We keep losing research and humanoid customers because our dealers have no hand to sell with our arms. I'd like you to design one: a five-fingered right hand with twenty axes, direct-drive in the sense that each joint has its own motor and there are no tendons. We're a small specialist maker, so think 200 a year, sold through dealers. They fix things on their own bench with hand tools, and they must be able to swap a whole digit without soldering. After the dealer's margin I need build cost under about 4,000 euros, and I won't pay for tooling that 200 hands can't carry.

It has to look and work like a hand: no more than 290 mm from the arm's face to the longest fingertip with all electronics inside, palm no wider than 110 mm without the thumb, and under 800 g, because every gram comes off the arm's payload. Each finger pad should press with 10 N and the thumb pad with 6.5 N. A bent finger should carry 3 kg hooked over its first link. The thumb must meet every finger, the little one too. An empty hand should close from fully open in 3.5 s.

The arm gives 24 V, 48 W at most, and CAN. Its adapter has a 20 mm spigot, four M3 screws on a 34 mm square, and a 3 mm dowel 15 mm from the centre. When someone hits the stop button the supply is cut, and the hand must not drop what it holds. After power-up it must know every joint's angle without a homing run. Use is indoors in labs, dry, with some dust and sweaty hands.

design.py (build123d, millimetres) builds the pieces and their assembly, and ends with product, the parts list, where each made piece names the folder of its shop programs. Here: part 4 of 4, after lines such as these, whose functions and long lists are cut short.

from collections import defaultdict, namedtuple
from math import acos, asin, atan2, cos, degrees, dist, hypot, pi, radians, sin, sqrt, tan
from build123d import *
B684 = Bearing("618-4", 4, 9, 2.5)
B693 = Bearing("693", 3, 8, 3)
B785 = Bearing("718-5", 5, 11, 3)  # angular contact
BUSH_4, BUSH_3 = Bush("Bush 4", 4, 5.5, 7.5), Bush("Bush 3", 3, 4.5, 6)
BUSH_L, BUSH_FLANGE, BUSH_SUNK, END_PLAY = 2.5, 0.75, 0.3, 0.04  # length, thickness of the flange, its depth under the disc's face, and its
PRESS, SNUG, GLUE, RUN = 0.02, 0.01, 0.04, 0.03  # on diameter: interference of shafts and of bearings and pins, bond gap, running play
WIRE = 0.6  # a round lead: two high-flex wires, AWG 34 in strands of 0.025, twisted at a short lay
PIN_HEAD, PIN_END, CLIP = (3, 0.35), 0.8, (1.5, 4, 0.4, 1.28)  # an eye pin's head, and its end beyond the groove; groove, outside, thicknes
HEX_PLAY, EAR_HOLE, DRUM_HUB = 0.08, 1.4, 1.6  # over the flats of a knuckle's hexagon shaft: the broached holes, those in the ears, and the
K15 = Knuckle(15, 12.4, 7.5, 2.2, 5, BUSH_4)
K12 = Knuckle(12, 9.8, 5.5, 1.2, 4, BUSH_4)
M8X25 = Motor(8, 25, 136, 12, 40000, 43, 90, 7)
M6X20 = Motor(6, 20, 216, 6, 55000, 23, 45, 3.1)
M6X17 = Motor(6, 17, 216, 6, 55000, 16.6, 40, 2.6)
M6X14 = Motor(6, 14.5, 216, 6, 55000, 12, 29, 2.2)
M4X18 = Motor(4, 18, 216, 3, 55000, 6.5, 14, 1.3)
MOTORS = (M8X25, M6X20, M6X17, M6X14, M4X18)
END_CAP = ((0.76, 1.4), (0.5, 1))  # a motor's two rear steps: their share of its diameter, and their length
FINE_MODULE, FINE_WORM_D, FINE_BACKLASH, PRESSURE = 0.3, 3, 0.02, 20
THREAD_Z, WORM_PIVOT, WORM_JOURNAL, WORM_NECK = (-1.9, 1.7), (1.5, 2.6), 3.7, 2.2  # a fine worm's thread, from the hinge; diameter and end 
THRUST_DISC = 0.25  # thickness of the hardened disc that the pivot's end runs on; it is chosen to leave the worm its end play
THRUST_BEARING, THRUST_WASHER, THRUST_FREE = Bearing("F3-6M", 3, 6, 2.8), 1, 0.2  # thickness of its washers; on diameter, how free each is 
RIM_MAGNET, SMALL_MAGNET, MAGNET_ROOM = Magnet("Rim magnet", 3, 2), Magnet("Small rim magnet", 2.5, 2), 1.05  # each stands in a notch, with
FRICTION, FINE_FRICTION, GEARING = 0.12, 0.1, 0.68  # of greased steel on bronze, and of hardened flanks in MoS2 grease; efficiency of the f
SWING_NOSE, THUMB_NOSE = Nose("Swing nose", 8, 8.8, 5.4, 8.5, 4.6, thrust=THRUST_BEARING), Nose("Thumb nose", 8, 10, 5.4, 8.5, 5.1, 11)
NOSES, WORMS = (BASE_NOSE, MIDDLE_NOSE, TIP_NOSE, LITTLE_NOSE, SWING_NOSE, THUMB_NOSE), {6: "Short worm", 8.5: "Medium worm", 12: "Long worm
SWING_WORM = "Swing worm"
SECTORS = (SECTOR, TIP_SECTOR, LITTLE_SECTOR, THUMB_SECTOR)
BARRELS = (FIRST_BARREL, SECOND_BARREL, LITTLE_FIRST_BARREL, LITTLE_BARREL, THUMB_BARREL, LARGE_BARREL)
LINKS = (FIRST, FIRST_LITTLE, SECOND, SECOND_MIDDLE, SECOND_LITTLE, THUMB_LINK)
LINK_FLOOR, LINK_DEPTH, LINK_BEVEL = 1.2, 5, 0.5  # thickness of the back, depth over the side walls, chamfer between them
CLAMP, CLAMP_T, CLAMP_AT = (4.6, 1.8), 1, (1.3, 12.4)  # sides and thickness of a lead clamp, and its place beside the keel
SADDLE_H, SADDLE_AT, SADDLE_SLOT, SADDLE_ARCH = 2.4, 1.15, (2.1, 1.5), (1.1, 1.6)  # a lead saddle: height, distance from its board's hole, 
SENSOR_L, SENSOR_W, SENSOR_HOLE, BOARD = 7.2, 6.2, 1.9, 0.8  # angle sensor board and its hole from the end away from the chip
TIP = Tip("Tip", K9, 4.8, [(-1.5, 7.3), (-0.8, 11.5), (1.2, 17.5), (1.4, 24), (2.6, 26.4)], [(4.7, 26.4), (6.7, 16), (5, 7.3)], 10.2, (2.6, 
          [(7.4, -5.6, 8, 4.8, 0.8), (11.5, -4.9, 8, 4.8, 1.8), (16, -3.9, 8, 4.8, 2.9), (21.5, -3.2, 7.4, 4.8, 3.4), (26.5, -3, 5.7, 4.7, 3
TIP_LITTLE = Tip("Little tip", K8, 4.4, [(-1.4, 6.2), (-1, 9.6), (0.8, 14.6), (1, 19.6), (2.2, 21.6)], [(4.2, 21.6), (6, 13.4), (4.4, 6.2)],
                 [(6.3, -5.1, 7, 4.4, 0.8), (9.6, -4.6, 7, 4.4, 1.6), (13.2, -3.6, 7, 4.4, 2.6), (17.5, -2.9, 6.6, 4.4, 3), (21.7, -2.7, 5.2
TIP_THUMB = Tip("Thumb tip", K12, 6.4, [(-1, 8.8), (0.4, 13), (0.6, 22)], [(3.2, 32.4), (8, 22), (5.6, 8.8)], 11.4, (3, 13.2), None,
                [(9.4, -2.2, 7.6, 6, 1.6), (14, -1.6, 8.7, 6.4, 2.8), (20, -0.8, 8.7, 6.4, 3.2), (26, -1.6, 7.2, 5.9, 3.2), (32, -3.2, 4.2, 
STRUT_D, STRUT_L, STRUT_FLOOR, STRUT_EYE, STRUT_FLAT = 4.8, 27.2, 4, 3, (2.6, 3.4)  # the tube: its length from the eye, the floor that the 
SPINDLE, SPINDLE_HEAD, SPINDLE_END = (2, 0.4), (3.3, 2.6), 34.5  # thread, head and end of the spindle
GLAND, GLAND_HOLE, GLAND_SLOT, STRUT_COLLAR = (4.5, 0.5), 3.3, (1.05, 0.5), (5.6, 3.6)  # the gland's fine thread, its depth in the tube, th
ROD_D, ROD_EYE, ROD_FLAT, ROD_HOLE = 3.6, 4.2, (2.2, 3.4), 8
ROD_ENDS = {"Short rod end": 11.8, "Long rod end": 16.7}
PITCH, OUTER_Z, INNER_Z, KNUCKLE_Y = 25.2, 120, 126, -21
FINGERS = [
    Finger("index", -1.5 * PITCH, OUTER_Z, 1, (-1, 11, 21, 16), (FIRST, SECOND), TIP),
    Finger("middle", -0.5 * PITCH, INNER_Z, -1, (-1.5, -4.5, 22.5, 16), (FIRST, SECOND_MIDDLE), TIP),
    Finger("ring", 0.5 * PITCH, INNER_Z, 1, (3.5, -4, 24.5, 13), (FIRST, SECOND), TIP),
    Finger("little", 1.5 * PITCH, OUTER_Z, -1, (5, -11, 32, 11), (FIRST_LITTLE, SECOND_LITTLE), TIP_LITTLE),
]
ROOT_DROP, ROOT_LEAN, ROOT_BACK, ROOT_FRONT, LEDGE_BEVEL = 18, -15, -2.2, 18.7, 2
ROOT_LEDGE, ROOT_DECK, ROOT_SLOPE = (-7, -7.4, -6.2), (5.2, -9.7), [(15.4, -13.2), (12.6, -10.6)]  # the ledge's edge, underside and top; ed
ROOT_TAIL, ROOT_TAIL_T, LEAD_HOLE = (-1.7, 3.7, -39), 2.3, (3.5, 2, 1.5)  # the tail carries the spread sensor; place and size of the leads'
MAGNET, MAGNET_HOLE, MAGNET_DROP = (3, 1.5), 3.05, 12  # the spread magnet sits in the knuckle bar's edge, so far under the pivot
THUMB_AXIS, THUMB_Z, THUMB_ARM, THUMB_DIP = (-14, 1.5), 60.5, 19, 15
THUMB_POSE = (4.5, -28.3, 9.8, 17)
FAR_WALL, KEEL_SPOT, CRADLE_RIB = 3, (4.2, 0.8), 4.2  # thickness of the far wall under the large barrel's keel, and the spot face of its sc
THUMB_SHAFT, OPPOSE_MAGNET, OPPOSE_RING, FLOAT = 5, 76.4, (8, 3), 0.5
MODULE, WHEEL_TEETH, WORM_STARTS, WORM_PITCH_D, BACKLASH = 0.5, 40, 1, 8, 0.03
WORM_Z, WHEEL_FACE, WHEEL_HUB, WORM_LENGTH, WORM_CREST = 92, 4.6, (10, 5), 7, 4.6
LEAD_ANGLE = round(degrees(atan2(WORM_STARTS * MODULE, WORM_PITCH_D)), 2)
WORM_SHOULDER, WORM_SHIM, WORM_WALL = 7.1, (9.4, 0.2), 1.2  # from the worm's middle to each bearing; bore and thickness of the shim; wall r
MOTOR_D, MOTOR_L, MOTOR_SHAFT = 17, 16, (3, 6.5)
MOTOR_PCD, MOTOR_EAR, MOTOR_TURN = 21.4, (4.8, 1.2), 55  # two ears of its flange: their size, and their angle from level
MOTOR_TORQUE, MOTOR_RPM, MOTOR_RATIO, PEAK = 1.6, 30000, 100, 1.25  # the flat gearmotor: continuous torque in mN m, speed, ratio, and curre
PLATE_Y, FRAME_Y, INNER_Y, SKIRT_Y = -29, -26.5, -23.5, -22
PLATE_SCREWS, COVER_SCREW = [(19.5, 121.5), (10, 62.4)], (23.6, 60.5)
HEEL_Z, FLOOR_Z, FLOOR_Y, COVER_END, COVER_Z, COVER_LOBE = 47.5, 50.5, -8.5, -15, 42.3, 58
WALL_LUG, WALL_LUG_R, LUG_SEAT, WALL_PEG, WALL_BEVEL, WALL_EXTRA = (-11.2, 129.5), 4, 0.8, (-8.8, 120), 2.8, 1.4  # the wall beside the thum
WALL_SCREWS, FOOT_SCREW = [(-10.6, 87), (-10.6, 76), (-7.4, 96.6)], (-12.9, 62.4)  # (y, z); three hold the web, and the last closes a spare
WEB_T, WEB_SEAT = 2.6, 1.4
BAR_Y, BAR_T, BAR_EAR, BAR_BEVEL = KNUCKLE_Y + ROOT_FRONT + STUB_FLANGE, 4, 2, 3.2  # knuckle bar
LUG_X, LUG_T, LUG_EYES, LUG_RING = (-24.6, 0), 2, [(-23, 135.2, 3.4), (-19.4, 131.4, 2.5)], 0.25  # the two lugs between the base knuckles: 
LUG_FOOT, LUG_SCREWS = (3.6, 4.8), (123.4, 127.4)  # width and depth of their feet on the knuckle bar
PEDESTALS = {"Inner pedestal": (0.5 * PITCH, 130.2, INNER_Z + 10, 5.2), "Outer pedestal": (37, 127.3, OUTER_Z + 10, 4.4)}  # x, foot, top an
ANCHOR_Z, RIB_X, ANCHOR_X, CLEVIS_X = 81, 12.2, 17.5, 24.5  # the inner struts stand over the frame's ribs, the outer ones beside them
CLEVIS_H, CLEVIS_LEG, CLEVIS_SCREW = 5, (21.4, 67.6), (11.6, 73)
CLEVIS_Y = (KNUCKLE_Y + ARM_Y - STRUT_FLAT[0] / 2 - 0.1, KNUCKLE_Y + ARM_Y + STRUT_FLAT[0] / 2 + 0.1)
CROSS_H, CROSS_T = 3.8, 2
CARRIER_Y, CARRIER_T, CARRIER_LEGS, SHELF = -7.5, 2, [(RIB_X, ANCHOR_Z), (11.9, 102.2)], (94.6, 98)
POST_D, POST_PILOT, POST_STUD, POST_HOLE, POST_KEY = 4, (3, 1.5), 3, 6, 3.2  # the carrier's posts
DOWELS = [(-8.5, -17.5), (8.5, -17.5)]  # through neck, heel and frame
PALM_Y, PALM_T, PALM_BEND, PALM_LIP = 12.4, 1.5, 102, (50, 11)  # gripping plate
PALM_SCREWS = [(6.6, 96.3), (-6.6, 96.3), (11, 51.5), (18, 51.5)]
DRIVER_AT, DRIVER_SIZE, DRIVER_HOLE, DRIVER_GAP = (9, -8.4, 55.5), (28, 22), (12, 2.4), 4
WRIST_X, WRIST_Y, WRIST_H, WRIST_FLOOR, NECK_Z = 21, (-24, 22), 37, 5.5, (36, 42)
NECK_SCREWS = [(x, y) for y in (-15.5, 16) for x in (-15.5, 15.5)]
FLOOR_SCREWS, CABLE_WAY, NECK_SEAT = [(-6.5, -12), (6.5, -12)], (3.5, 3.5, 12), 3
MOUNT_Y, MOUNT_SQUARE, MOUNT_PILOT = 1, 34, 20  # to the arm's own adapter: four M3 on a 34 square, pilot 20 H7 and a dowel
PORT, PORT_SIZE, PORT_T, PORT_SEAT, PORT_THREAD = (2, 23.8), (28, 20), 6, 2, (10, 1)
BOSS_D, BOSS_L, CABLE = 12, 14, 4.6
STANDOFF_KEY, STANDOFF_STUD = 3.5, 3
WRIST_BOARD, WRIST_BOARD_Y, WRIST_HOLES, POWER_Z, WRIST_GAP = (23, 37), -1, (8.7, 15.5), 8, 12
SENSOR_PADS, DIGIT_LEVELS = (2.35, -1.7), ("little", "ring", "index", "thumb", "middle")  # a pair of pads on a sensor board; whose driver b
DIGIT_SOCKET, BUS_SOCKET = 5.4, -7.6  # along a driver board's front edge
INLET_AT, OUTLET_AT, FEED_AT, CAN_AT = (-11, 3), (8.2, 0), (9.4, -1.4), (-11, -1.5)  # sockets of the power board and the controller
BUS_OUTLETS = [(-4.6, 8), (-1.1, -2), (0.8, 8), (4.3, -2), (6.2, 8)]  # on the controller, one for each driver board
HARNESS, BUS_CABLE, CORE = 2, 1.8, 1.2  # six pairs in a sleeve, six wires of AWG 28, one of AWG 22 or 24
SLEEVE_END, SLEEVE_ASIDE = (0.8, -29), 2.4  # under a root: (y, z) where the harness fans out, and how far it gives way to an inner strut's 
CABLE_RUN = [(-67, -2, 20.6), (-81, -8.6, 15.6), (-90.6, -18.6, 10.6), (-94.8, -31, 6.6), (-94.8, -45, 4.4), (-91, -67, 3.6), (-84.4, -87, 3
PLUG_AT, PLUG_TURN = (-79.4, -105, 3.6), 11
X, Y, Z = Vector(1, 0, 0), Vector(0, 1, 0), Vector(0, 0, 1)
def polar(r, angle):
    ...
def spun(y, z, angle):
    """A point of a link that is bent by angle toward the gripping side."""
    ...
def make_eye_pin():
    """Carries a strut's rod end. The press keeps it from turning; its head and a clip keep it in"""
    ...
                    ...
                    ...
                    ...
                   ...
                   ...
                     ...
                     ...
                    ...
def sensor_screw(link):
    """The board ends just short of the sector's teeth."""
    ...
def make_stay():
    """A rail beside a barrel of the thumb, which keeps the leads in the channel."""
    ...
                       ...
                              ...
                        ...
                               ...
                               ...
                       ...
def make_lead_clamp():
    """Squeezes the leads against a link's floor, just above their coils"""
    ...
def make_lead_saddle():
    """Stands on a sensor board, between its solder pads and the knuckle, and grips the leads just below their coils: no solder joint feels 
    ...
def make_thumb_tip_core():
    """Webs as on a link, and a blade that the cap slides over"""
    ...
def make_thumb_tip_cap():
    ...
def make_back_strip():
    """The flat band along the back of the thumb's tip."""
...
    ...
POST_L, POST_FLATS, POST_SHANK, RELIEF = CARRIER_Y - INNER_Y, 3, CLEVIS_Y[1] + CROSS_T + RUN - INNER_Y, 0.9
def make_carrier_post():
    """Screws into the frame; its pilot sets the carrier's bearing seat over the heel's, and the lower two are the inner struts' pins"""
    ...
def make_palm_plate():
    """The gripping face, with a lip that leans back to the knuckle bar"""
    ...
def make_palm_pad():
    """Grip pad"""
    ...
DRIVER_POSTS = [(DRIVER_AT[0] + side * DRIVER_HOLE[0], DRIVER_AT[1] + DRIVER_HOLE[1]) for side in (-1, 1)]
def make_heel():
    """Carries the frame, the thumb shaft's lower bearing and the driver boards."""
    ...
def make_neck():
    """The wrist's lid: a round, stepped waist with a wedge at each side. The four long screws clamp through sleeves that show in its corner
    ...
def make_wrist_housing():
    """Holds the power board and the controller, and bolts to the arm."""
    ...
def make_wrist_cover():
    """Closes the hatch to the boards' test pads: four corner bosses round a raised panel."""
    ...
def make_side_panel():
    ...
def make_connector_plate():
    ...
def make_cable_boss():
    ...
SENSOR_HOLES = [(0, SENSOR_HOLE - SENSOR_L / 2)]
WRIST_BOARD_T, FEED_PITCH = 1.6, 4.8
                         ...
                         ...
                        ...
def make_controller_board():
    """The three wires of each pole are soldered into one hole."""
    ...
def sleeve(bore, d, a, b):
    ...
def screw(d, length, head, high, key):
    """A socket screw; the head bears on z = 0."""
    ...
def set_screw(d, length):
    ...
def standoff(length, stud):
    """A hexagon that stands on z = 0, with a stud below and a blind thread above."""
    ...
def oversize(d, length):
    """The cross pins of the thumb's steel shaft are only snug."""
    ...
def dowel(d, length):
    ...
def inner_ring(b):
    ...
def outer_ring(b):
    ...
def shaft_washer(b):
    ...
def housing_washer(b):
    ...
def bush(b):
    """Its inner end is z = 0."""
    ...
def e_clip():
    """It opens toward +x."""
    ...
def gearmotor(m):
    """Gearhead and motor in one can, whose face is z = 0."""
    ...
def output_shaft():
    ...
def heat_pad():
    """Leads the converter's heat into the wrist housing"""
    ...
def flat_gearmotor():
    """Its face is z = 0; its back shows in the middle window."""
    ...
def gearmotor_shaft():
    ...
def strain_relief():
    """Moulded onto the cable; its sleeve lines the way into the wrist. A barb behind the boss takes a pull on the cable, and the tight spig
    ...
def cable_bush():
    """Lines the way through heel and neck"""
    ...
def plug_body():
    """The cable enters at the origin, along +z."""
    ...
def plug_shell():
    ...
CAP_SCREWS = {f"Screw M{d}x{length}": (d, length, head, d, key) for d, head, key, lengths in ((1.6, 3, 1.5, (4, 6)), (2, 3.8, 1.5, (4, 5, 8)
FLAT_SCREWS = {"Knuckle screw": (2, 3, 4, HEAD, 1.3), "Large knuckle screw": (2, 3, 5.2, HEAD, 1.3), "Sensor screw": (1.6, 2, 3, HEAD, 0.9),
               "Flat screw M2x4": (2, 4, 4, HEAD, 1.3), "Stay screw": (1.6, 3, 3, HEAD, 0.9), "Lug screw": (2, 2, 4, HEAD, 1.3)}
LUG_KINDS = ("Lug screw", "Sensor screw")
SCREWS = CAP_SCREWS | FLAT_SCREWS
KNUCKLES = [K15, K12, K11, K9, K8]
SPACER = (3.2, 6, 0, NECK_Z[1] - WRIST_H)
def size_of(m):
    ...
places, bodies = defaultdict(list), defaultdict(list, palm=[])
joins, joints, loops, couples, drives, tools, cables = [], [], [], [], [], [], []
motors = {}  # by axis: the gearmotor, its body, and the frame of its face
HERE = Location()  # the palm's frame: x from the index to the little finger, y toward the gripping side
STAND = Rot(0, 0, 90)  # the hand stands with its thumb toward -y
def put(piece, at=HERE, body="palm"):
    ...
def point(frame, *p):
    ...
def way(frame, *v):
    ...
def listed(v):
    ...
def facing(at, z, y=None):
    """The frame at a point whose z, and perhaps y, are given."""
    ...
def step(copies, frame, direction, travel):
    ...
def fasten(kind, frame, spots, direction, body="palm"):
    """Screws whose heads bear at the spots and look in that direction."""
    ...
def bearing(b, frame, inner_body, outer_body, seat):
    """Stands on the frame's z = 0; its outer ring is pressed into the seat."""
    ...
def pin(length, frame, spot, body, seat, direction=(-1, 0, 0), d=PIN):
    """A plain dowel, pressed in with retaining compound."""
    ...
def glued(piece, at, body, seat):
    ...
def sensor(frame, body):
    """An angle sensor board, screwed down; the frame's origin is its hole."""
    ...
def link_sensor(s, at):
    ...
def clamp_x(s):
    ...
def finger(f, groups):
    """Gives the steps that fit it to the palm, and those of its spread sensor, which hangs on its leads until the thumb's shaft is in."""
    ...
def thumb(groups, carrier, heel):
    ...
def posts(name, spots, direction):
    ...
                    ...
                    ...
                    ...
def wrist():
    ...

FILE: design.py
def hand():
    """Places every copy, and gives the order of assembly."""
    groups, order = [], wrist()
    neck, heel, frame, carrier, bar = put("Neck"), put("Heel"), put("Palm frame"), put("Drive carrier"), put("Knuckle bar")
    stubs = [[put("Stub", facing(spot, Y * out)) for spot in on_y(PIVOTS, y)] for y, out in ((INNER_Y, 1), (BAR_Y, -1))]
    joins.extend([name, seat, "press"] for names, seat in zip(stubs, (frame, bar)) for name in names)
    bush, brackets = glued("Cable bush", Pos(*CABLE_WAY[:2], HEEL_Z), "palm", heel), [put("Left clevis"), put("Right clevis")]
    order += [step(neck, HERE, Z, 6), posts("Spacer 5", on_z(NECK_SCREWS, WRIST_H), Z), step(heel, HERE, Z, 6), step(bush, HERE, Z, 14),
              *[pin(14, HERE, (x, y, FLOOR_Z - 7.2), "palm", heel, (0, 0, 1)) for x, y in DOWELS], step(frame, HERE, Z, 15), fasten("Screw M3x20", HERE, on_z(NECK_SCREWS[:2], FLOOR_Z), Z),
              fasten("Screw M3x16", HERE, on_z(NECK_SCREWS[2:], HEEL_Z - NECK_SEAT), Z) | {"travel": 30}, fasten("Screw M3x8", HERE, on_z(FLOOR_SCREWS, FLOOR_Z), Z), step(stubs[0], HERE, Y, 8),
              step(put("Right heel cover"), HERE, X, 25), step(put("Left heel cover"), HERE, -X, 25), fasten("Screw M2x4", HERE, on_y(mirrored([COVER_SCREW]), PLATE_Y + 1.5), -Y),
              step(brackets, HERE, Y, 30), fasten("Flat screw M2x4", HERE, on_y(mirrored([CLEVIS_SCREW]), CLEVIS_Y[0]), Y),
              step([glued(name, Pos(side * x, 0, 0), "palm", frame) for name, (x, *_) in PEDESTALS.items() for side in (-1, 1)], HERE, Z, 5)]
    for level, digit in enumerate(DIGIT_LEVELS):
        z = DRIVER_AT[2] + level * (BOARD + DRIVER_GAP)
        tops = on_z(DRIVER_POSTS, z + BOARD)
        order += [step(put("Driver board", Pos(*DRIVER_AT[:2], z)), HERE, Y, 30), fasten("Knuckle screw", HERE, tops, Z) if digit == DIGIT_LEVELS[-1] else posts("Standoff 4", tops, Z)]

    # the thumb's worm gear
    motor_at, legs = facing((0, MOTOR_Y, WORM_Z), Y, -Z), mirrored(CARRIER_LEGS)
    worm_at, sensor_at = facing((0, THUMB_AXIS[1], WORM_Z), Y, -Z), facing((OPPOSE_SENSOR[0], CARRIER_Y + CARRIER_T, OPPOSE_SENSOR[1]), Y, Z)
    motor, output, worm = put("Flat gearmotor", motor_at), put("Gearmotor shaft", motor_at, "worm"), put("Worm", worm_at, "worm")
    grub = put("Set screw", worm_at * facing((0, -WORM_HUB, WORM_SCREW), -Y), "worm")
    outer, inner = (bearing(B785, worm_at * facing((0, 0, side * WORM_SHOULDER), Z * side), "worm", "palm", carrier) for side in (1, -1))
    shim = put("Worm shim", motor_at)  # chosen in steps of 0.02, so that the motor's flange leaves the worm 0.02 of end play at most; the set screw is tightened last
    groups.append({"group": "carrier", "steps": [
        {"put": [carrier]}, step(outer, HERE, -Y, 24), step(worm, HERE, -Y, 24), step(inner, HERE, -Y, 6), step(shim, HERE, -Y, 4), step([motor, output], HERE, -Y, 10),
        fasten("Screw M2x4", HERE, on_y(MOTOR_SCREWS, MOTOR_Y - MOTOR_EAR[1]), -Y), step(grub, HERE, Z, 5), *sensor(sensor_at, "palm")]})
    wheel, fitting = thumb(groups, carrier, heel)
    joints.append({"name": "worm", "type": "hinge", "on": "palm", "moves": "worm", "at": listed(worm_at.position), "axis": listed(Y)})
    couples.append({"follows": "worm", "drive": "thumb opposition", "ratio": WHEEL_TEETH / WORM_STARTS, "starts": WORM_STARTS, "between": [worm, wheel]})
    ratio, lead = MOTOR_RATIO * WHEEL_TEETH / WORM_STARTS, radians(LEAD_ANGLE)
    rated = MOTOR_TORQUE * ratio * GEARING * tan(lead) / tan(lead + atan2(FRICTION, cos(radians(PRESSURE)))) / 1000
    drives.append({"joint": "thumb opposition", "by": [motor, output], "rated": round(rated, 2), "peak": round(PEAK * rated, 2), "speed": round(6 * MOTOR_RPM / ratio)})

    fingers = [finger(f, groups) for f in FINGERS]
    order += [*[fingers[k][0] for k in (0, 3, 2, 1)], {"put": [put("Cross bar")], "path": [listed(Y * 4.5), listed(Z * 2), listed(Y * 30)]}, fasten("Screw M1.6x6", HERE, on_y(mirrored([(CLEVIS_X, ANCHOR_Z)]), CLEVIS_SEAT), -Y),
              *[pin(8, HERE, spot, "palm", bracket, Y, STRUT_EYE) for spot, bracket in zip(on_y(mirrored([(ANCHOR_X, ANCHOR_Z)]), CLEVIS_Y[1] + CROSS_T - 4), brackets)],
              posts("Carrier post", on_y(legs, INNER_Y), Y) | {"travel": 30}]
    order += [step("@carrier", HERE, Y, 30), fasten("Flat screw M2x5", HERE, on_y(legs, CARRIER_Y + CARRIER_T), Y), *fitting, *[s for _, steps in fingers for s in steps]]
    magnets, lugs = [glued("Spread magnet", Pos(*spread_magnet(f)), "palm", bar) for f in FINGERS], []
    for x in LUG_X:
        groups.append({"group": f"lug {len(lugs) // 2 + 1}", "steps": [{"put": [put("Pivot lug", Pos(x, 0, 0))]}, *[fasten(kind, HERE, [(x - LUG_T / 2 + LUG_RING, y, z)], -X) for kind, (y, z, _) in zip(LUG_KINDS, LUG_EYES)]]})
        lugs += [step(f"@{groups[-1]['group']}", HERE, -Y, 6), fasten("Screw M1.6x6", HERE, [(x, BAR_Y + BAR_T - 1.6, z) for z in LUG_SCREWS], Y)]
    groups.append({"group": "bar", "steps": [{"put": [bar]}, step(stubs[1], HERE, -Y, 8), step(magnets, HERE, -Z, 6), *lugs]})
    pegs = [posts("Peg", on_x([WALL_PEG], side * WALL_X[1]), X * side) for side in (1, -1)]
    joins.extend([s["put"][0], frame, "glue"] for s in pegs)  # these set screws bear sideways, not with their tips; thread locker alone keeps them flush
    order += [step("@bar", HERE, Y, 30), *[fasten(kind, HERE, on_x([WALL_LUG], side * lug_seat(side)), X * side) for side, kind in ((1, "Knuckle screw"), (-1, "Flat screw M2x4"))], *pegs,
              step(put("Thumb web"), HERE, WALL_NORMAL, 5), fasten("Flat screw M2x4", HERE, [on_wall(*spot) + WALL_NORMAL * WEB_SEAT for spot in WALL_SCREWS], WALL_NORMAL),
              fasten("Sensor screw", HERE, [on_wall(*FOOT_SCREW)], FOOT_NORMAL)]
    plate, pad = put("Palm plate"), put("Palm pad")
    joins.append([pad, plate, "glue"])
    order += [step(plate, HERE, Y, 20), fasten("Flat screw M2x4", HERE, on_y(PALM_SCREWS, PALM_Y + PALM_T), Y), step(pad, HERE, Y, 5),
              step(put("Back plate"), HERE, -Y, 10), fasten("Screw M2x5", HERE, on_y(PIVOTS, PLATE_Y + 1.7), -Y), fasten("Screw M1.6x4", HERE, on_y(mirrored(PLATE_SCREWS), PLATE_Y + 1.5), -Y)]
    wire_palm(sensor_at)
    return groups + order


# ======================================================================== leads and cables but for the supply cable

CABLE_FINISH = "#2c2c2e rubber"


def cable(d, *runs):
    """Straight runs between corners (body, point), which are bent at three diameters and a little more. A point in a coil or a saddle has its heading as well."""
    corners = [(body, Vector(p), *heading) for run in runs for body, p, *heading in run]
    spans = [b[1] - a[1] for a, b in zip(corners, corners[1:])]
    need = [0] + [3.1 * d * tan(radians(a.get_angle(b)) / 2) * (len(c) == 2) for a, b, c in zip(spans, spans[1:], corners[1:])] + [0]
    through = [(*corners[0], spans[0])]
    for k, (body, p, *heading) in enumerate(corners[1:-1], 1):
        cut = need[k] * min(1, *(0.98 * spans[j].length / (need[j] + need[j + 1] + 1e-6) for j in (k - 1, k)))
        through += [(body, p, *heading)] if heading else [(body, p + spans[j].normalized() * cut * side, spans[j]) for j, side in ((k - 1, -1), (k, 1))][:1 + (cut > 0.02)]
    through.append((*corners[-1], spans[-1]))
    cables.append({"d": d, "finish": CABLE_FINISH, "through": [[body, listed(p), listed(v.normalized())] for body, p, v in through]})


def run(body, frame, *spots):
    return [(body, point(frame, *spot)) for spot in spots]


def pads(body, frame, side, *spots):
    """A run to a pair of a sensor board's solder pads, through spots that count from these; the frame's origin is the board's hole."""
    x, y, z = side * SENSOR_PADS[0], SENSOR_PADS[1] - SENSOR_HOLES[0][1], BOARD + WIRE / 2
    return run(body, frame, *[(x + side * u, y + v, z + w) for u, v, w in (*spots, (0, 0, 0))])


def saddled(body, frame, side, level):
    """Through a slot of the saddle on that board: the sensors' pair lies at level 0, a motor's over it."""
    return [(body, point(frame, side * SADDLE_SLOT[0], SADDLE_AT + along, BOARD + WIRE * (1 + level)), way(frame, 0, 1, 0)) for along in (0.3, CLAMP_T + 0.3)]


def lane(part, side, outer):
    """Where a lead lies on a link's floor, as (x, y)."""
    return clamp_x(part) + side * WIRE * (0.5 + outer), LINK_FLOOR - part.back + WIRE / 2


def coiled(route, stage, side, outer):
    """A route goes on with one loose turn round a sector's hub, which is taut only in a fist, and then through the clamp above it. The sensors' pair lies outside a motor's."""
    joint, (x, y) = stage.part.base, lane(stage.part, side, outer)
    r = ((joint.shaft + DRUM_HUB + WIRE) / 2 + WIRE * outer) * (360 + stage.most) / (360 + stage.angle)
    near, far, start = joint.web_in - 1.5 * WIRE - 0.05, joint.web_in - WIRE / 2 - 0.05, (stage.below.inverse() * Pos(route[-1][1])).position
    first = min(0, -degrees(asin(r / hypot(start.Y, start.Z)) + atan2(start.Y, -start.Z)))
    turn = []
    for k, across in enumerate((near, near, (near + far) / 2, far, far)):
        a = first + (360 + stage.angle - first) * k / 4
        turn.append((stage.body if k > 2 else stage.lower, point(stage.below, side * across, *spun(-r, 0, a)), way(stage.below, 0, *spun(0, 1, a))))
    return route + turn + run(stage.body, stage.at, (side * far, y + 0.2 + WIRE * (not outer), joint.d / 2 + 0.8), (x, y, CLAMP_AT[1] - 0.9), (x, y, CLAMP_AT[1] + CLAMP_T + 1.2))


def past_keel(stage, side, outer):
    """From the clamp along the floor to the foot of the sensor board."""
    part, (x, y) = stage.part, lane(stage.part, side, outer)
    keel_side = side * part.drive.barrel.wall > 0
    return run(stage.body, stage.at, (x if keel_side else side * (1.8 + 0.7 * outer), y + BOARD + 0.1 + WIRE * (not outer), sensor_screw(part) - SENSOR_HOLE - 0.9))


def terminal(axis, angle, *spots):
    """The last run to a motor's end cap, at that angle round it, through spots that are given as (further out, further forward)."""
    m, body, frame = motors[axis]
    (share, long), (_, last) = END_CAP
    return run(body, frame, *[(*polar(share * m.d / 2 + out, angle), last + long / 2 - m.length + forward) for out, forward in (*spots, (0, 0))])


def level_z(digit):
    """The height of the sockets on a digit's driver board."""
    return DRIVER_AT[2] + DIGIT_LEVELS.index(digit) * (BOARD + DRIVER_GAP) + BOARD + 1.5


def socket(digit, x):
    """The end of a cable, in a plug on that board."""
    return run("palm", HERE, (x, DRIVER_AT[1] + DRIVER_SIZE[1] / 2 - 1.5, level_z(digit)))


def wire_links(stages, start):
    """Leads pass each knuckle in both grooves beside the sector: the sensors' supply or data, and one motor's pair."""
    links = stages[:-1]
    for side in (1, -1):
        route = start(side, 0)
        for stage in links:
            body, board_at = stage.body, link_sensor(stage.part, stage.at)
            cable(WIRE, coiled(route, stage, side, True), past_keel(stage, side, True), pads(body, board_at, -side))
            route = pads(body, board_at, -side) + saddled(body, board_at, -side, 0)
    near = -1 if links[0].part.drive.barrel.wall > 0 else 1
    for last, side in zip(range(len(links)), (near, -near)):
        route = coiled(start(side, 1), links[0], side, False)
        for lower, stage in zip(links, links[1:last + 1]):
            board_at = link_sensor(lower.part, lower.at)
            route = coiled(route + past_keel(lower, side, False) + run(lower.body, board_at, (-side * SADDLE_SLOT[0], 0.2, BOARD + 2 * WIRE)) + saddled(lower.body, board_at, -side, 1), stage, side, False)
        cable(WIRE, route, terminal(stages[last + 1].axis, 270 + near * 20, (4.4, 2.6), (2, 0)))


# where each finger's harness leaves its plug, and its corners in the palm
HARNESS_WAYS = {"little": (17, [(17, 10.8, 57.8), (30, 9, 62), (31.4, -8, 72), (33.6, -15.6, 88)]),
                "ring": (19.5, [(19.5, 10.8, 62.6), (19.5, 10.8, 80.6), (18.4, -12.4, 80.6), (12, -14.6, 90), (8.2, -17, 101)]),
                "index": (17, [(17, 10.8, 67.4), (16.4, 10.8, 80.6), (-2.4, -9, 80.4), (-12, -12.6, 76.6), (-31, -13, 78), (-33.6, -15.6, 90)]),
                "middle": (14.6, [(14.6, 10.8, 77), (2, 10.8, 80.8), (-5, -6, 80.4), (-7.4, -13, 81), (-10.6, -14.6, 90), (-8.2, -17, 101)])}


def wire_finger(f, at, body, stages, boards):
    """One harness with one plug serves the finger. Its sleeve ends under the root: the pairs go on singly, bonded in the two holes that lead up to the deck."""
    (foot, rise), (behind, end), (x, y, _), deck = HARNESS_WAYS[f.name], SLEEVE_END, LEAD_HOLE, ROOT_DECK[1]
    inside = lambda *spots: run(body, at, *spots)
    low, top = inside((-f.arm * SLEEVE_ASIDE * (f.z == INNER_Z), behind, -36)), inside((0, behind, end))
    cable(HARNESS, socket(f.name, foot), run("palm", HERE, *rise), low, top)
    through = lambda side, lane: top + inside(*[(side * (x + 0.05), y + WIRE * (0.5 - lane), z) for z in (-ROOT_DROP - K12.half - 0.8, deck + 1.6)])
    wire_links(stages, lambda side, lane: through(side, 1) if lane else pads(body, boards[0], -side) + inside((side * 2.3, 1.4, deck + 2.6)))
    for side in (1, -1):
        cable(WIRE, through(side, 0), pads(body, boards[0], -side))
    for side, last in ((1, [(2.8, 1.4, 0.5)]), (-1, [(-7.5, -2.6, 0.3), (0, -2.9, 0.3)])):
        cable(WIRE, low, inside((f.arm * 4.4, 5.4, -35.6), (f.arm * 5.2, 16, -34.6 + 0.4 * side)), pads(body, boards[1], -f.arm * side, *last))
    cable(WIRE, low, terminal(f"{f.name} base", 270))
    tube, frame = motors[f"{f.name} spread"][1:]
    cable(WIRE, run("palm", HERE, rise[-2]), run(tube, frame, *[(r, 0, STRUT_WINDOW[0] - MOTOR_FACE) for r in (STRUT_D / 2 + 2.4, STRUT_D / 2 - 0.8)]))


def wire_thumb(root_at, at, stages, boards):
    """The harness hangs in a loop round the upright shaft, and passes the swing joint near its axis. The pairs for the links go through a hole in the far wall, and up its inside."""
    inside, (y, z), wall = lambda *spots: run("thumb cradle", at, *spots), CRADLE_LEADS, -K15.ear_in
    split = inside((-12, -5.6, 6.4))
    cable(HARNESS, socket("thumb", 12.4), run("palm", HERE, (12.4, 11.2, 72.2), (-2, 11.2, 74), (-9.6, 6, 72)), run("thumb arm", root_at, (-11.7, 9, 5)), inside((-12.4, 0, -1)), split)
    rise = lambda lane: split + inside((wall - FAR_WALL - 1.6, y, z - 1), (wall + 0.9, y - WIRE * lane, z + 0.5), (wall + 1.5, y - 1.2 - WIRE * lane, 27))
    over = lambda side, lane: inside((wall + 1.8, -11 + 0.3 * lane, 33.4), (side * 3, -10.6 + WIRE * lane, 34.8))
    wire_links(stages, lambda side, lane: (rise(1) if lane else pads("thumb cradle", boards[0], side, (0, 2.6, 0.4))[::-1]) + over(side, lane))
    for side in (1, -1):
        cable(WIRE, rise(0), pads("thumb cradle", boards[0], side, (0, -2.2, 0.2)))
        cable(WIRE, split, pads("thumb cradle", boards[1], side, (0, 1.2, 1.4)))
    cable(WIRE, rise(0), terminal("thumb swing", 150, (1.8, 0.6)))
    m, body, frame = motors["thumb base"]
    cable(WIRE, split, inside((-10.4, 3.4, 8.1)), run(body, frame, (-3, 0, -m.length - 1), (-1, 0, -m.length)))


def wire_palm(sensor_at):
    palm = lambda *spots: run("palm", HERE, *spots)
    power, control = Pos(0, WRIST_BOARD_Y, POWER_Z + WRIST_BOARD_T), Pos(0, WRIST_BOARD_Y, POWER_Z + 2 * WRIST_BOARD_T + WRIST_GAP)
    z = level_z("thumb")
    cable(WIRE, socket("thumb", 10), palm((10, 6.4, z), (8.4, 5.6, 80), (-1, -3.6, 82.4), (-1, -12, 82.4), (-1, -14.6, WORM_Z - MOTOR_D / 2 + 0.3)))
    for side in (1, -1):
        cable(WIRE, socket("thumb", 11 + 0.5 * side), palm((11 + 0.5 * side, 5.6, z), (-7, 5.6, z + 2.4 + 0.3 * side), (-9, -3.6, 71.6 + 0.6 * side)), pads("palm", sensor_at, side, (0, -3.6, 0.3)))
    for level, (digit, (u, v)) in enumerate(zip(DIGIT_LEVELS, BUS_OUTLETS)):
        x, y, z = CABLE_WAY[0] + 1.9 * (level - 2), CABLE_WAY[1] + 1.2, level_z(digit)
        rise = [(x + 3, 8.8, 56), (x + 3, 8.8, z)] if level > 1 else [(x + 3, 10, z)]
        cable(BUS_CABLE, run("palm", control, (u, v, 3), (u, v, 6)), palm((x, y, NECK_Z[0]), (x, y, HEEL_Z + 0.5), *rise), socket(digit, DRIVER_AT[0] + BUS_SOCKET + 1.5))
    inside = -WRIST_X + 1
    for side in (1, -1):
        cable(CORE, palm((inside - 3, PORT[0] + 0.7 * side, PORT[1] - 0.6), (inside + 4.6, PORT[0] + side, PORT[1] - 0.6)),
              run("palm", power, (INLET_AT[0] - 5, INLET_AT[1] + 1.25 * side, 3.6), (INLET_AT[0] + 2, INLET_AT[1] + 1.25 * side, 3.6)))
        for n in (1, 3, 5):
            cable(CORE, run("palm", power, (OUTLET_AT[0], OUTLET_AT[1] + n * side, 4)), run("palm", control, (FEED_AT[0], FEED_AT[1] + side * FEED_PITCH / 2, -WRIST_BOARD_T)))
    cable(CORE, palm((inside - 3, PORT[0], PORT[1] + 0.8), (inside + 3, PORT[0], PORT[1] + 0.8)), run("palm", control, (CAN_AT[0] - 2.6, CAN_AT[1], 1.5), (CAN_AT[0] + 1.5, CAN_AT[1], 1.5)))
    spots = [Vector(p) for p in ((inside - 3, *PORT), (-WRIST_X - PORT_T - BOSS_L - 9, *PORT), *CABLE_RUN, PLUG_AT)]
    headings = [-X, -X, *[(b - a).normalized() for a, b in zip(spots[1:], spots[3:])], way(Rot(0, 0, PLUG_TURN), 0, -1, 0)]
    cables.append({"d": CABLE, "finish": CABLE_FINISH, "through": [["palm", listed(p), listed(v)] for p, v in zip(spots, headings)]})


def placed(name, piece):
    return [STAND * at * piece for at in places[name]]

def piece_list():
    """Materials and finishes of what is made, and the names under which the rest is bought."""
    black, graphite, steel = "#232325 anodised", "#3a3b3e anodised", "stainless steel"
    tips = (TIP, TIP_LITTLE, TIP_THUMB)
    made = [
        ("aluminium 7075-T6", graphite, [s.name for s in LINKS] + [f"{t.name} core" for t in tips] + ["Thumb cradle"]),
        ("aluminium 7075-T6", black, ["Right-armed root", "Left-armed root", "Thumb arm", "Palm frame", "Knuckle bar", "Pivot lug", "Drive carrier", "Strut tube"] + [b.name for b in BARRELS]),
        ("aluminium 7075-T6", "#b4b2ae anodised", ["Left clevis", "Right clevis", "Cross bar"]),
        ("aluminium 6061-T6", graphite, ["Heel", "Neck", "Wrist housing", "Side panel", "Connector plate", "Cable boss"]),
        ("aluminium 6061-T6", "#8f8c89 anodised", ["Back plate"]),
        ("stainless steel 420", steel, ["Eye pin"]),
        ("aluminium 5052-H32", black, ["Palm plate"]),
        ("stainless steel 303", steel, [f"Disc {k.d}" for k in KNUCKLES] + [f"Shaft {d}" for d in (15, 12, 9)] + ["Stub", "Thumb shaft", "Steel tab", "Foot ring", "Strut spindle"]),
        ("stainless steel 303", "blackened steel", ["Carrier post"]),
        ("alloy steel 42CrMo4", "#77767a metal", [s.name for s in SECTORS]),
        ("case-hardening steel 16MnCr5", "blackened steel", ["Worm", *WORMS.values(), SWING_WORM]),
        ("stainless steel 304", steel, ["Stay"]),
        ("phosphor bronze", "#8f8c89 metal", [n.name for n in NOSES if n is not SWING_NOSE]),
        ("phosphor bronze", "#2c2c2e metal", [SWING_NOSE.name, "Strut gland", *ROD_ENDS]),
        ("PA12", "#3a3b3e plastic", [f"{t.name} cap" for t in tips] + ["Back strip", "Foot cover", "Worm drum", *PEDESTALS, "Right heel cover", "Left heel cover", "Wrist cover"]),
        ("PA12", "#232325 plastic", ["Thumb web"]),
        ("rubber NBR", "black rubber", [f"{t.name} pad" for t in tips]),
        ("silicone", "black rubber", ["Palm pad", "Lead clamp", "Lead saddle"]),
        ("FR4", "black plastic", ["Sensor board", "Driver board", "Power board", "Controller board"])]
    pieces = {name: {"folder": name.lower().replace(" ", "_").replace("-", "_"), "material": material, "finish": finish} for material, finish, names in made for name in names}
    thread = lambda male, d, pitch, a, b, x=0, y=0: {"male": male, "d": d, "pitch": pitch, "from": [x, y, a], "to": [x, y, b]}
    coarse = {1.6: 0.35, 2: 0.4}
    pieces["Strut spindle"]["threads"] = [thread(True, *SPINDLE, STRUT_L, SPINDLE_END)]
    pieces["Strut tube"]["threads"] = [thread(False, *GLAND, STRUT_L, STRUT_L - GLAND_HOLE)]
    pieces["Strut gland"]["threads"] = [thread(True, *GLAND, STRUT_L, GLAND_FOOT)]
    for name, length in ROD_ENDS.items():
        pieces[name]["threads"] = [thread(False, *SPINDLE, length, length - ROD_HOLE)]
    pieces["Carrier post"]["threads"] = [thread(True, 2, coarse[2], -RELIEF, -POST_STUD)]
    pieces["Cable boss"]["threads"] = [thread(True, *PORT_THREAD, -1.5, -5)]
    pieces["Connector plate"]["threads"] = [{"male": False, "d": PORT_THREAD[0], "pitch": PORT_THREAD[1], "from": [-WRIST_X - PORT_T, *PORT], "to": [-WRIST_X, *PORT]}]
    for m in MOTORS:
        unit = {"bought": f"coreless DC motor with steel planetary gearhead {m.ratio}:1, {m.d} x {m.length:g}, {m.volts} V, {m.rated:g} mN m continuous", "material": "steel", "finish": "blackened steel" if m is M8X25 else "steel"}
        pieces |= {f"Gearmotor {size_of(m)}": unit | {"grams": m.grams}, f"Output shaft {size_of(m)}": unit}
    unit = f"flat DC motor with brushes {MOTOR_D} x {MOTOR_L}, with flange, 12 V, {MOTOR_TORQUE} mN m, geared {MOTOR_RATIO}:1"
    pieces["Flat gearmotor"] = {"bought": unit, "material": "steel", "finish": "#55565a anodised", "grams": 16}
    pieces["Gearmotor shaft"] = {"bought": unit, "material": "steel", "finish": "steel", "grams": 0.5}
    pieces["Worm wheel"] = {"bought": f"throated worm wheel, module {MODULE}, {WHEEL_TEETH} teeth, for {WORM_STARTS} start, right hand, bore {THUMB_SHAFT} H7", "material": "phosphor bronze", "finish": "phosphor bronze"}
    pieces["Heat pad"] = {"bought": "thermal gap pad 15 x 10 x 1, 3 W/(m K)", "material": "silicone", "finish": "#8a8c90 rubber"}
    for b in (BUSH_4, BUSH_3):
        pieces[b.name] = {"bought": f"flanged plain bush of dry-running polymer, {b.bore} x {b.outer} x {BUSH_L}, flange {b.flange} x {BUSH_FLANGE}, for 80 MPa", "material": "PA6-GF30", "finish": "#2c2c2e plastic"}
    pieces["Worm shim"] = {"bought": f"bearing shim {WORM_SHIM[0]} x {B785.outer} x {WORM_SHIM[1]}", "material": "spring steel", "finish": "steel"}
    pieces["Thrust disc"] = {"bought": f"hardened and lapped thrust disc {WORM_PIVOT[0]} x {THRUST_DISC}, 60 HRC, in steps of 0.02", "material": "bearing steel 100Cr6", "finish": "steel"}
    pieces["E-clip"] = {"bought": f"DIN6799 {CLIP[0]}", "finish": "blackened steel"}
    for b, kind in ((B684, "open"), (B693, "open"), (B785, "angular contact at 25 deg")):
        unit = {"bought": f"miniature ball bearing {b.name.replace('-', '/')}, {kind}, {b.bore} x {b.outer} x {b.width}", "material": "bearing steel 100Cr6"}
        pieces |= {f"{b.name} inner ring": unit | {"finish": "steel"}, f"{b.name} outer ring": unit | {"finish": "blackened steel"}}
    b = THRUST_BEARING
    unit = {"bought": f"miniature thrust ball bearing {b.name}, grooved, {b.bore} x {b.outer} x {b.width}", "material": "bearing steel 100Cr6", "finish": "steel"}
    pieces |= {f"{b.name} shaft washer": unit, f"{b.name} housing washer": unit}
    pieces["Opposition magnet"] = {"bought": f"neodymium ring magnet {OPPOSE_RING[0]} x {THUMB_SHAFT} x {OPPOSE_RING[1]}, magnetised across", "material": "neodymium", "finish": "nickel", "grams": 0.7}
    pieces |= {name: {"bought": f"MAGNET {d}x{high}"} for name, d, high in (("Spread magnet", *MAGNET), RIM_MAGNET, SMALL_MAGNET)}
    for name in (name for name in places if name.startswith("Pin ")):
        d, length = map(int, name[4:].split("x"))
        pieces[name] = {"bought": f"hardened oversize dowel pin {oversize(d, length):g} x {length}", "material": "bearing steel 100Cr6", "finish": "steel"}
    brass = {"material": "brass", "finish": "blackened steel"}
    pieces["Spacer 5"] = brass | {"bought": "round spacer 6 x 3.2 x 5", "finish": "#55565a metal"}
    for n in (DRIVER_GAP, WRIST_GAP):
        pieces[f"Standoff {n}"] = brass | {"bought": f"hexagon standoff M2 x {n}, male and female", "threads": [thread(True, 2, coarse[2], 0, -STANDOFF_STUD), thread(False, 2, coarse[2], n, n - max(STANDOFF_STUD, n / 2))]}
    # every screw is set with medium thread locker
    pieces |= {name: {"bought": f"ISO4762 {name[6:]}", "finish": "blackened steel"} for name in CAP_SCREWS}
    for name, (d, length, head, *_) in FLAT_SCREWS.items():
        pieces[name] = {"bought": f"ultra-low head socket screw, head {head}, M{d}x{length}", "material": "stainless steel 304", "finish": "#6b6c6e metal", "threads": [thread(True, d, coarse[d], 0, -length)]}
    plug = "moulded plug with four contacts for 24 V 3 A and CAN FD"
    return pieces | {"Set screw": {"bought": "ISO4026 M2x2"}, "Peg": {"bought": "ISO4026 M2x3"},
                     "Strain relief": {"bought": "stepped snap-in strain relief, moulded onto the 4.6 mm cable", "material": "TPE", "finish": "#2c2c2e rubber"},
                     "Cable bush": {"bought": "flanged cable bush 12 x 10.5 x 11.5", "material": "PA6", "finish": "black plastic"},
                     "Plug body": {"bought": plug, "material": "PVC", "finish": "#3a3b3e plastic", "grams": 4},
                     "Plug shell": {"bought": plug, "material": "steel", "finish": "nickel", "grams": 1}}


def gesture(fingers, thumb_pose):
    move = {f"{f.name} {label}": angle - start for f in FINGERS for label, angle, start in zip(("spread", "base", "middle", "tip"), fingers[f.name], f.pose)}
    return move | {f"thumb {label}": angle - start for label, angle, start in zip(("opposition", "swing", "base", "tip"), thumb_pose, THUMB_POSE)}


if __name__ == "__main__":
    order = hand()
    assembly = Compound(children=[
        *placed("Disc 15", make_disc_15()),  # Disc 15
        *placed("Disc 12", make_disc_12()),  # Disc 12
        *placed("Disc 11", make_disc_11()),  # Disc 11
        *placed("Disc 9", make_disc_9()),  # Disc 9
        *placed("Disc 8", make_disc_8()),  # Disc 8
        *placed("Shaft 15", make_shaft_15()),  # Shaft 15
        *placed("Shaft 12", make_shaft_12()),  # Shaft 12
        *placed("Shaft 9", make_shaft_9()),  # Shaft 9
        *placed("First link", make_first_link()),  # First link
        *placed("Little first link", make_little_first_link()),  # Little first link
        *placed("Second link", make_second_link()),  # Second link
        *placed("Middle second link", make_middle_second_link()),  # Middle second link
        *placed("Little second link", make_little_second_link()),  # Little second link
        *placed("Thumb link", make_thumb_link()),  # Thumb link
        *placed("Lead clamp", make_lead_clamp()),  # Lead clamp
        *placed("Lead saddle", make_lead_saddle()),  # Lead saddle
        *placed("Tip core", make_tip_core()),  # Tip core
        *placed("Little tip core", make_little_tip_core()),  # Little tip core
        *placed("Thumb tip core", make_thumb_tip_core()),  # Thumb tip core
        *placed("Tip cap", make_tip_cap()),  # Tip cap
        *placed("Little tip cap", make_little_tip_cap()),  # Little tip cap
        *placed("Thumb tip cap", make_thumb_tip_cap()),  # Thumb tip cap
        *placed("Tip pad", make_tip_pad()),  # Tip pad
        *placed("Little tip pad", make_little_tip_pad()),  # Little tip pad
        *placed("Thumb tip pad", make_thumb_tip_pad()),  # Thumb tip pad
        *placed("Right-armed root", make_right_armed_root()),  # Right-armed root
        *placed("Left-armed root", make_left_armed_root()),  # Left-armed root
        *placed("Back strip", make_back_strip()),  # Back strip
        *placed("Steel tab", make_steel_tab()),  # Steel tab
        *placed("Stub", make_stub()),  # Stub
        *placed("Short worm", make_short_worm()),  # Short worm
        *placed("Medium worm", make_medium_worm()),  # Medium worm
        *placed("Long worm", make_long_worm()),  # Long worm
        *placed("Swing worm", make_swing_worm()),  # Swing worm
        *placed("Base nose", make_base_nose()),  # Base nose
        *placed("Middle nose", make_middle_nose()),  # Middle nose
        *placed("Tip nose", make_tip_nose()),  # Tip nose
        *placed("Little nose", make_little_nose()),  # Little nose
        *placed("Swing nose", make_swing_nose()),  # Swing nose
        *placed("Thumb nose", make_thumb_nose()),  # Thumb nose
        *placed("Sector", make_sector()),  # Sector
        *placed("Tip sector", make_tip_sector()),  # Tip sector
        *placed("Little sector", make_little_sector()),  # Little sector
        *placed("Thumb sector", make_thumb_sector()),  # Thumb sector
        *placed("First barrel", make_first_barrel()),  # First barrel
        *placed("Second barrel", make_second_barrel()),  # Second barrel
        *placed("Little first barrel", make_little_first_barrel()),  # Little first barrel
        *placed("Little barrel", make_little_barrel()),  # Little barrel
        *placed("Thumb barrel", make_thumb_barrel()),  # Thumb barrel
        *placed("Large barrel", make_large_barrel()),  # Large barrel
        *placed("Foot ring", make_foot_ring()),  # Foot ring
        *placed("Stay", make_stay()),  # Stay
        *placed("Strut tube", make_strut_tube()),  # Strut tube
        *placed("Strut gland", make_strut_gland()),  # Strut gland
        *placed("Strut spindle", make_strut_spindle()),  # Strut spindle
        *placed("Short rod end", make_short_rod_end()),  # Short rod end
        *placed("Long rod end", make_long_rod_end()),  # Long rod end
        *placed("Eye pin", make_eye_pin()),  # Eye pin
        *placed("Foot cover", make_foot_cover()),  # Foot cover
        *placed("Worm drum", make_worm_drum()),  # Worm drum
        *placed("Thumb cradle", make_thumb_cradle()),  # Thumb cradle
        *placed("Thumb arm", make_thumb_arm()),  # Thumb arm
        *placed("Thumb shaft", make_thumb_shaft()),  # Thumb shaft
        *placed("Worm wheel", worm_wheel()),  # Worm wheel
        *placed("Worm", make_worm()),  # Worm
        *placed("Back plate", make_back_plate()),  # Back plate
        *placed("Palm frame", make_palm_frame()),  # Palm frame
        *placed("Right heel cover", make_right_heel_cover()),  # Right heel cover
        *placed("Left heel cover", make_left_heel_cover()),  # Left heel cover
        *placed("Knuckle bar", make_knuckle_bar()),  # Knuckle bar
        *placed("Pivot lug", make_pivot_lug()),  # Pivot lug
        *placed("Inner pedestal", make_inner_pedestal()),  # Inner pedestal
        *placed("Outer pedestal", make_outer_pedestal()),  # Outer pedestal
        *placed("Thumb web", make_thumb_web()),  # Thumb web
        *placed("Left clevis", make_left_clevis()),  # Left clevis
        *placed("Right clevis", make_right_clevis()),  # Right clevis
        *placed("Cross bar", make_cross_bar()),  # Cross bar
        *placed("Drive carrier", make_drive_carrier()),  # Drive carrier
        *placed("Carrier post", make_carrier_post()),  # Carrier post
        *placed("Palm plate", make_palm_plate()),  # Palm plate
        *placed("Palm pad", make_palm_pad()),  # Palm pad
        *placed("Heel", make_heel()),  # Heel
        *placed("Neck", make_neck()),  # Neck
        *placed("Wrist housing", make_wrist_housing()),  # Wrist housing
        *placed("Wrist cover", make_wrist_cover()),  # Wrist cover
        *placed("Side panel", make_side_panel()),  # Side panel
        *placed("Connector plate", make_connector_plate()),  # Connector plate
        *placed("Cable boss", make_cable_boss()),  # Cable boss
        *placed("Sensor board", make_sensor_board()),  # Sensor board
        *placed("Driver board", make_driver_board()),  # Driver board
        *placed("Power board", make_power_board()),  # Power board
        *placed("Controller board", make_controller_board()),  # Controller board
        *placed("Gearmotor 8x25", gearmotor(M8X25)),  # Gearmotor 8x25
        *placed("Output shaft 8x25", output_shaft()),  # Output shaft 8x25
        *placed("Gearmotor 6x20", gearmotor(M6X20)),  # Gearmotor 6x20
        *placed("Output shaft 6x20", output_shaft()),  # Output shaft 6x20
        *placed("Gearmotor 6x17", gearmotor(M6X17)),  # Gearmotor 6x17
        *placed("Output shaft 6x17", output_shaft()),  # Output shaft 6x17
        *placed("Gearmotor 6x14.5", gearmotor(M6X14)),  # Gearmotor 6x14.5
        *placed("Output shaft 6x14.5", output_shaft()),  # Output shaft 6x14.5
        *placed("Gearmotor 4x18", gearmotor(M4X18)),  # Gearmotor 4x18
        *placed("Output shaft 4x18", output_shaft()),  # Output shaft 4x18
        *placed("Flat gearmotor", flat_gearmotor()),  # Flat gearmotor
        *placed("Gearmotor shaft", gearmotor_shaft()),  # Gearmotor shaft
        *placed("Bush 4", bush(BUSH_4)),  # Bush 4
        *placed("Bush 3", bush(BUSH_3)),  # Bush 3
        *placed("718-5 inner ring", inner_ring(B785)),  # 718-5 inner ring
        *placed("718-5 outer ring", outer_ring(B785)),  # 718-5 outer ring
        *placed("Worm shim", sleeve(WORM_SHIM[0], B785.outer - 0.1, 0, WORM_SHIM[1])),  # Worm shim
        *placed("Thrust disc", sleeve(0, WORM_PIVOT[0], 0, THRUST_DISC)),  # Thrust disc
        *placed("F3-6M shaft washer", shaft_washer(THRUST_BEARING)),  # F3-6M shaft washer
        *placed("F3-6M housing washer", housing_washer(THRUST_BEARING)),  # F3-6M housing washer
        *placed("618-4 inner ring", inner_ring(B684)),  # 618-4 inner ring
        *placed("618-4 outer ring", outer_ring(B684)),  # 618-4 outer ring
        *placed("693 inner ring", inner_ring(B693)),  # 693 inner ring
        *placed("693 outer ring", outer_ring(B693)),  # 693 outer ring
        *placed("Opposition magnet", sleeve(THUMB_SHAFT + GLUE, OPPOSE_RING[0], -OPPOSE_RING[1] / 2, OPPOSE_RING[1] / 2)),  # Opposition magnet
        *placed("Spread magnet", sleeve(0, MAGNET[0], 0, MAGNET[1])),  # Spread magnet
        *placed("Rim magnet", sleeve(0, RIM_MAGNET.d, 0, RIM_MAGNET.high)),  # Rim magnet
        *placed("Small rim magnet", sleeve(0, SMALL_MAGNET.d, 0, SMALL_MAGNET.high)),  # Small rim magnet
        *placed("Pin 2x4", dowel(2, 4)),  # Pin 2x4
        *placed("Pin 2x6", dowel(2, 6)),  # Pin 2x6
        *placed("Pin 2x10", dowel(2, 10)),  # Pin 2x10
        *placed("Pin 2x14", dowel(2, 14)),  # Pin 2x14
        *placed("Pin 3x8", dowel(3, 8)),  # Pin 3x8
        *placed("E-clip", e_clip()),  # E-clip
        *placed("Spacer 5", sleeve(*SPACER)),  # Spacer 5
        *placed("Standoff 4", standoff(DRIVER_GAP, STANDOFF_STUD)),  # Standoff 4
        *placed("Standoff 12", standoff(WRIST_GAP, STANDOFF_STUD)),  # Standoff 12
        *placed("Screw M1.6x4", screw(*SCREWS["Screw M1.6x4"])),  # Screw M1.6x4
        *placed("Screw M1.6x6", screw(*SCREWS["Screw M1.6x6"])),  # Screw M1.6x6
        *placed("Screw M2x4", screw(*SCREWS["Screw M2x4"])),  # Screw M2x4
        *placed("Screw M2x5", screw(*SCREWS["Screw M2x5"])),  # Screw M2x5
        *placed("Screw M2x8", screw(*SCREWS["Screw M2x8"])),  # Screw M2x8
        *placed("Screw M3x8", screw(*SCREWS["Screw M3x8"])),  # Screw M3x8
        *placed("Screw M3x16", screw(*SCREWS["Screw M3x16"])),  # Screw M3x16
        *placed("Screw M3x20", screw(*SCREWS["Screw M3x20"])),  # Screw M3x20
        *placed("Knuckle screw", screw(*SCREWS["Knuckle screw"])),  # Knuckle screw
        *placed("Large knuckle screw", screw(*SCREWS["Large knuckle screw"])),  # Large knuckle screw
        *placed("Sensor screw", screw(*SCREWS["Sensor screw"])),  # Sensor screw
        *placed("Flat screw M2x5", screw(*SCREWS["Flat screw M2x5"])),  # Flat screw M2x5
        *placed("Flat screw M2x4", screw(*SCREWS["Flat screw M2x4"])),  # Flat screw M2x4
        *placed("Stay screw", screw(*SCREWS["Stay screw"])),  # Stay screw
        *placed("Lug screw", screw(*SCREWS["Lug screw"])),  # Lug screw
        *placed("Set screw", set_screw(2, 2)),  # Set screw
        *placed("Peg", set_screw(2, 3)),  # Peg
        *placed("Heat pad", heat_pad()),  # Heat pad
        *placed("Strain relief", strain_relief()),  # Strain relief
        *placed("Cable bush", cable_bush()),  # Cable bush
        *placed("Plug body", plug_body()),  # Plug body
        *placed("Plug shell", plug_shell()),  # Plug shell
    ])

    fanned = {"index": (-10, -5, 0, 0), "middle": (-3, -5, 0, 0), "ring": (4, -5, 0, 0), "little": (10, -5, 0, 0)}
    product = {
        "name": "20-axis direct-drive dexterous hand",
        "yearly": 200,
        "pieces": piece_list(),
        # every range is free for its own two links; the controller keeps the digits off each other and off the palm, and narrows the spread as the fingers close
        "bodies": dict(bodies), "joins": joins, "joints": joints, "loops": loops, "couples": couples, "drives": drives, "tools": tools, "order": order,
        # 24 V, 1.8 A: from the arm's supply through the plug and the 4.6 mm cable to the power board (3 A fuse, clamp diode); its CAN FD pair goes to the controller board.
        # 12 V, 3.2 A: from the power board's step-down converter by three wires and three 2 A contacts a pole to the controller board, and from its five outlets, each with a 2 A fuse,
        # by a bus cable (two 1 A contacts a pole, and the serial bus) to each driver board.
        # 3.3 V, 0.1 A: from a step-down converter on the controller board, and from one on each driver board for its chips and its four angle sensors.
        # Each digit has one driver board with four H-bridges, and one harness with a 12-way plug: a twisted pair to each brush motor, and two pairs (supply, I2C) that run from sensor to sensor.
        # The 8 mm motors and the flat one are wound for 12 V, the 6 mm ones for 6 V and the 4 mm ones for 3 V; each bridge limits its duty cycle to its motor's voltage.
        # A motor takes 0.1 to 0.65 A at its continuous torque, and 0.81 A at most; its bridge cuts off at 0.92 A and reports the current, from which the controller works out force and heat.
        # It holds a digit to 2 A and the hand to 3.2 A, and allows a gearhead's short-time torque only for the second in which a grasp tightens.
        # The sensors read the direction of the field. Each joint is zeroed in a fixture, where the little that the neighbouring magnets add is measured too, to be taken off.
        # There are no brakes: the worms and the struts' threads lock themselves, so a grasp is held without current. The stop button is the arm's, and cuts the 24 V; the digits then stay where they are.
        # At each knuckle that it crosses, a lead makes one loose turn round the sector's hub, below a clamp; at the middle knuckles a saddle holds it under the turn as well. The turn tightens as the finger bends, so no length is drawn through.
        "cables": cables,
        "show": [
            {"move": gesture(fanned | {"index": (8, 76.5, 1.5, 1)}, (58, -27.5, -6, 0)), "seconds": 2},  # the hand fans out, and pinches pad on pad
            {"move": gesture(fanned | {"index": (0, 36, 10, 5), "little": (-8, 78, -5, 0)}, (108, -26.5, -6, 0)), "seconds": 2.4},  # the thumb meets the little finger
            {"move": gesture({f.name: (0, 38, 28, 20) for f in FINGERS}, (80, -62, 20, 20)), "seconds": 1.2},
            {"move": gesture({f.name: (0, 52, 58, 45) for f in FINGERS}, (72, -62, 38, 45)), "seconds": 1},  # grasp
            {"move": gesture({f.name: f.pose for f in FINGERS}, THUMB_POSE), "seconds": 1.8}],
        "stands": False, "mounted": ["Wrist housing-1"],
        "spec": {"grams": 700, "volts": 24, "watts": 48, "mates": [["Wrist housing-1", f"holes {MOUNT_SQUARE}"]],
                 "loads": [{"on": copy, "newtons": newtons, "way": listed(-Y)} for copy, newtons in (("Tip core-2", 10), ("Little tip core-1", 10), ("First link-1", 30))]},
    }
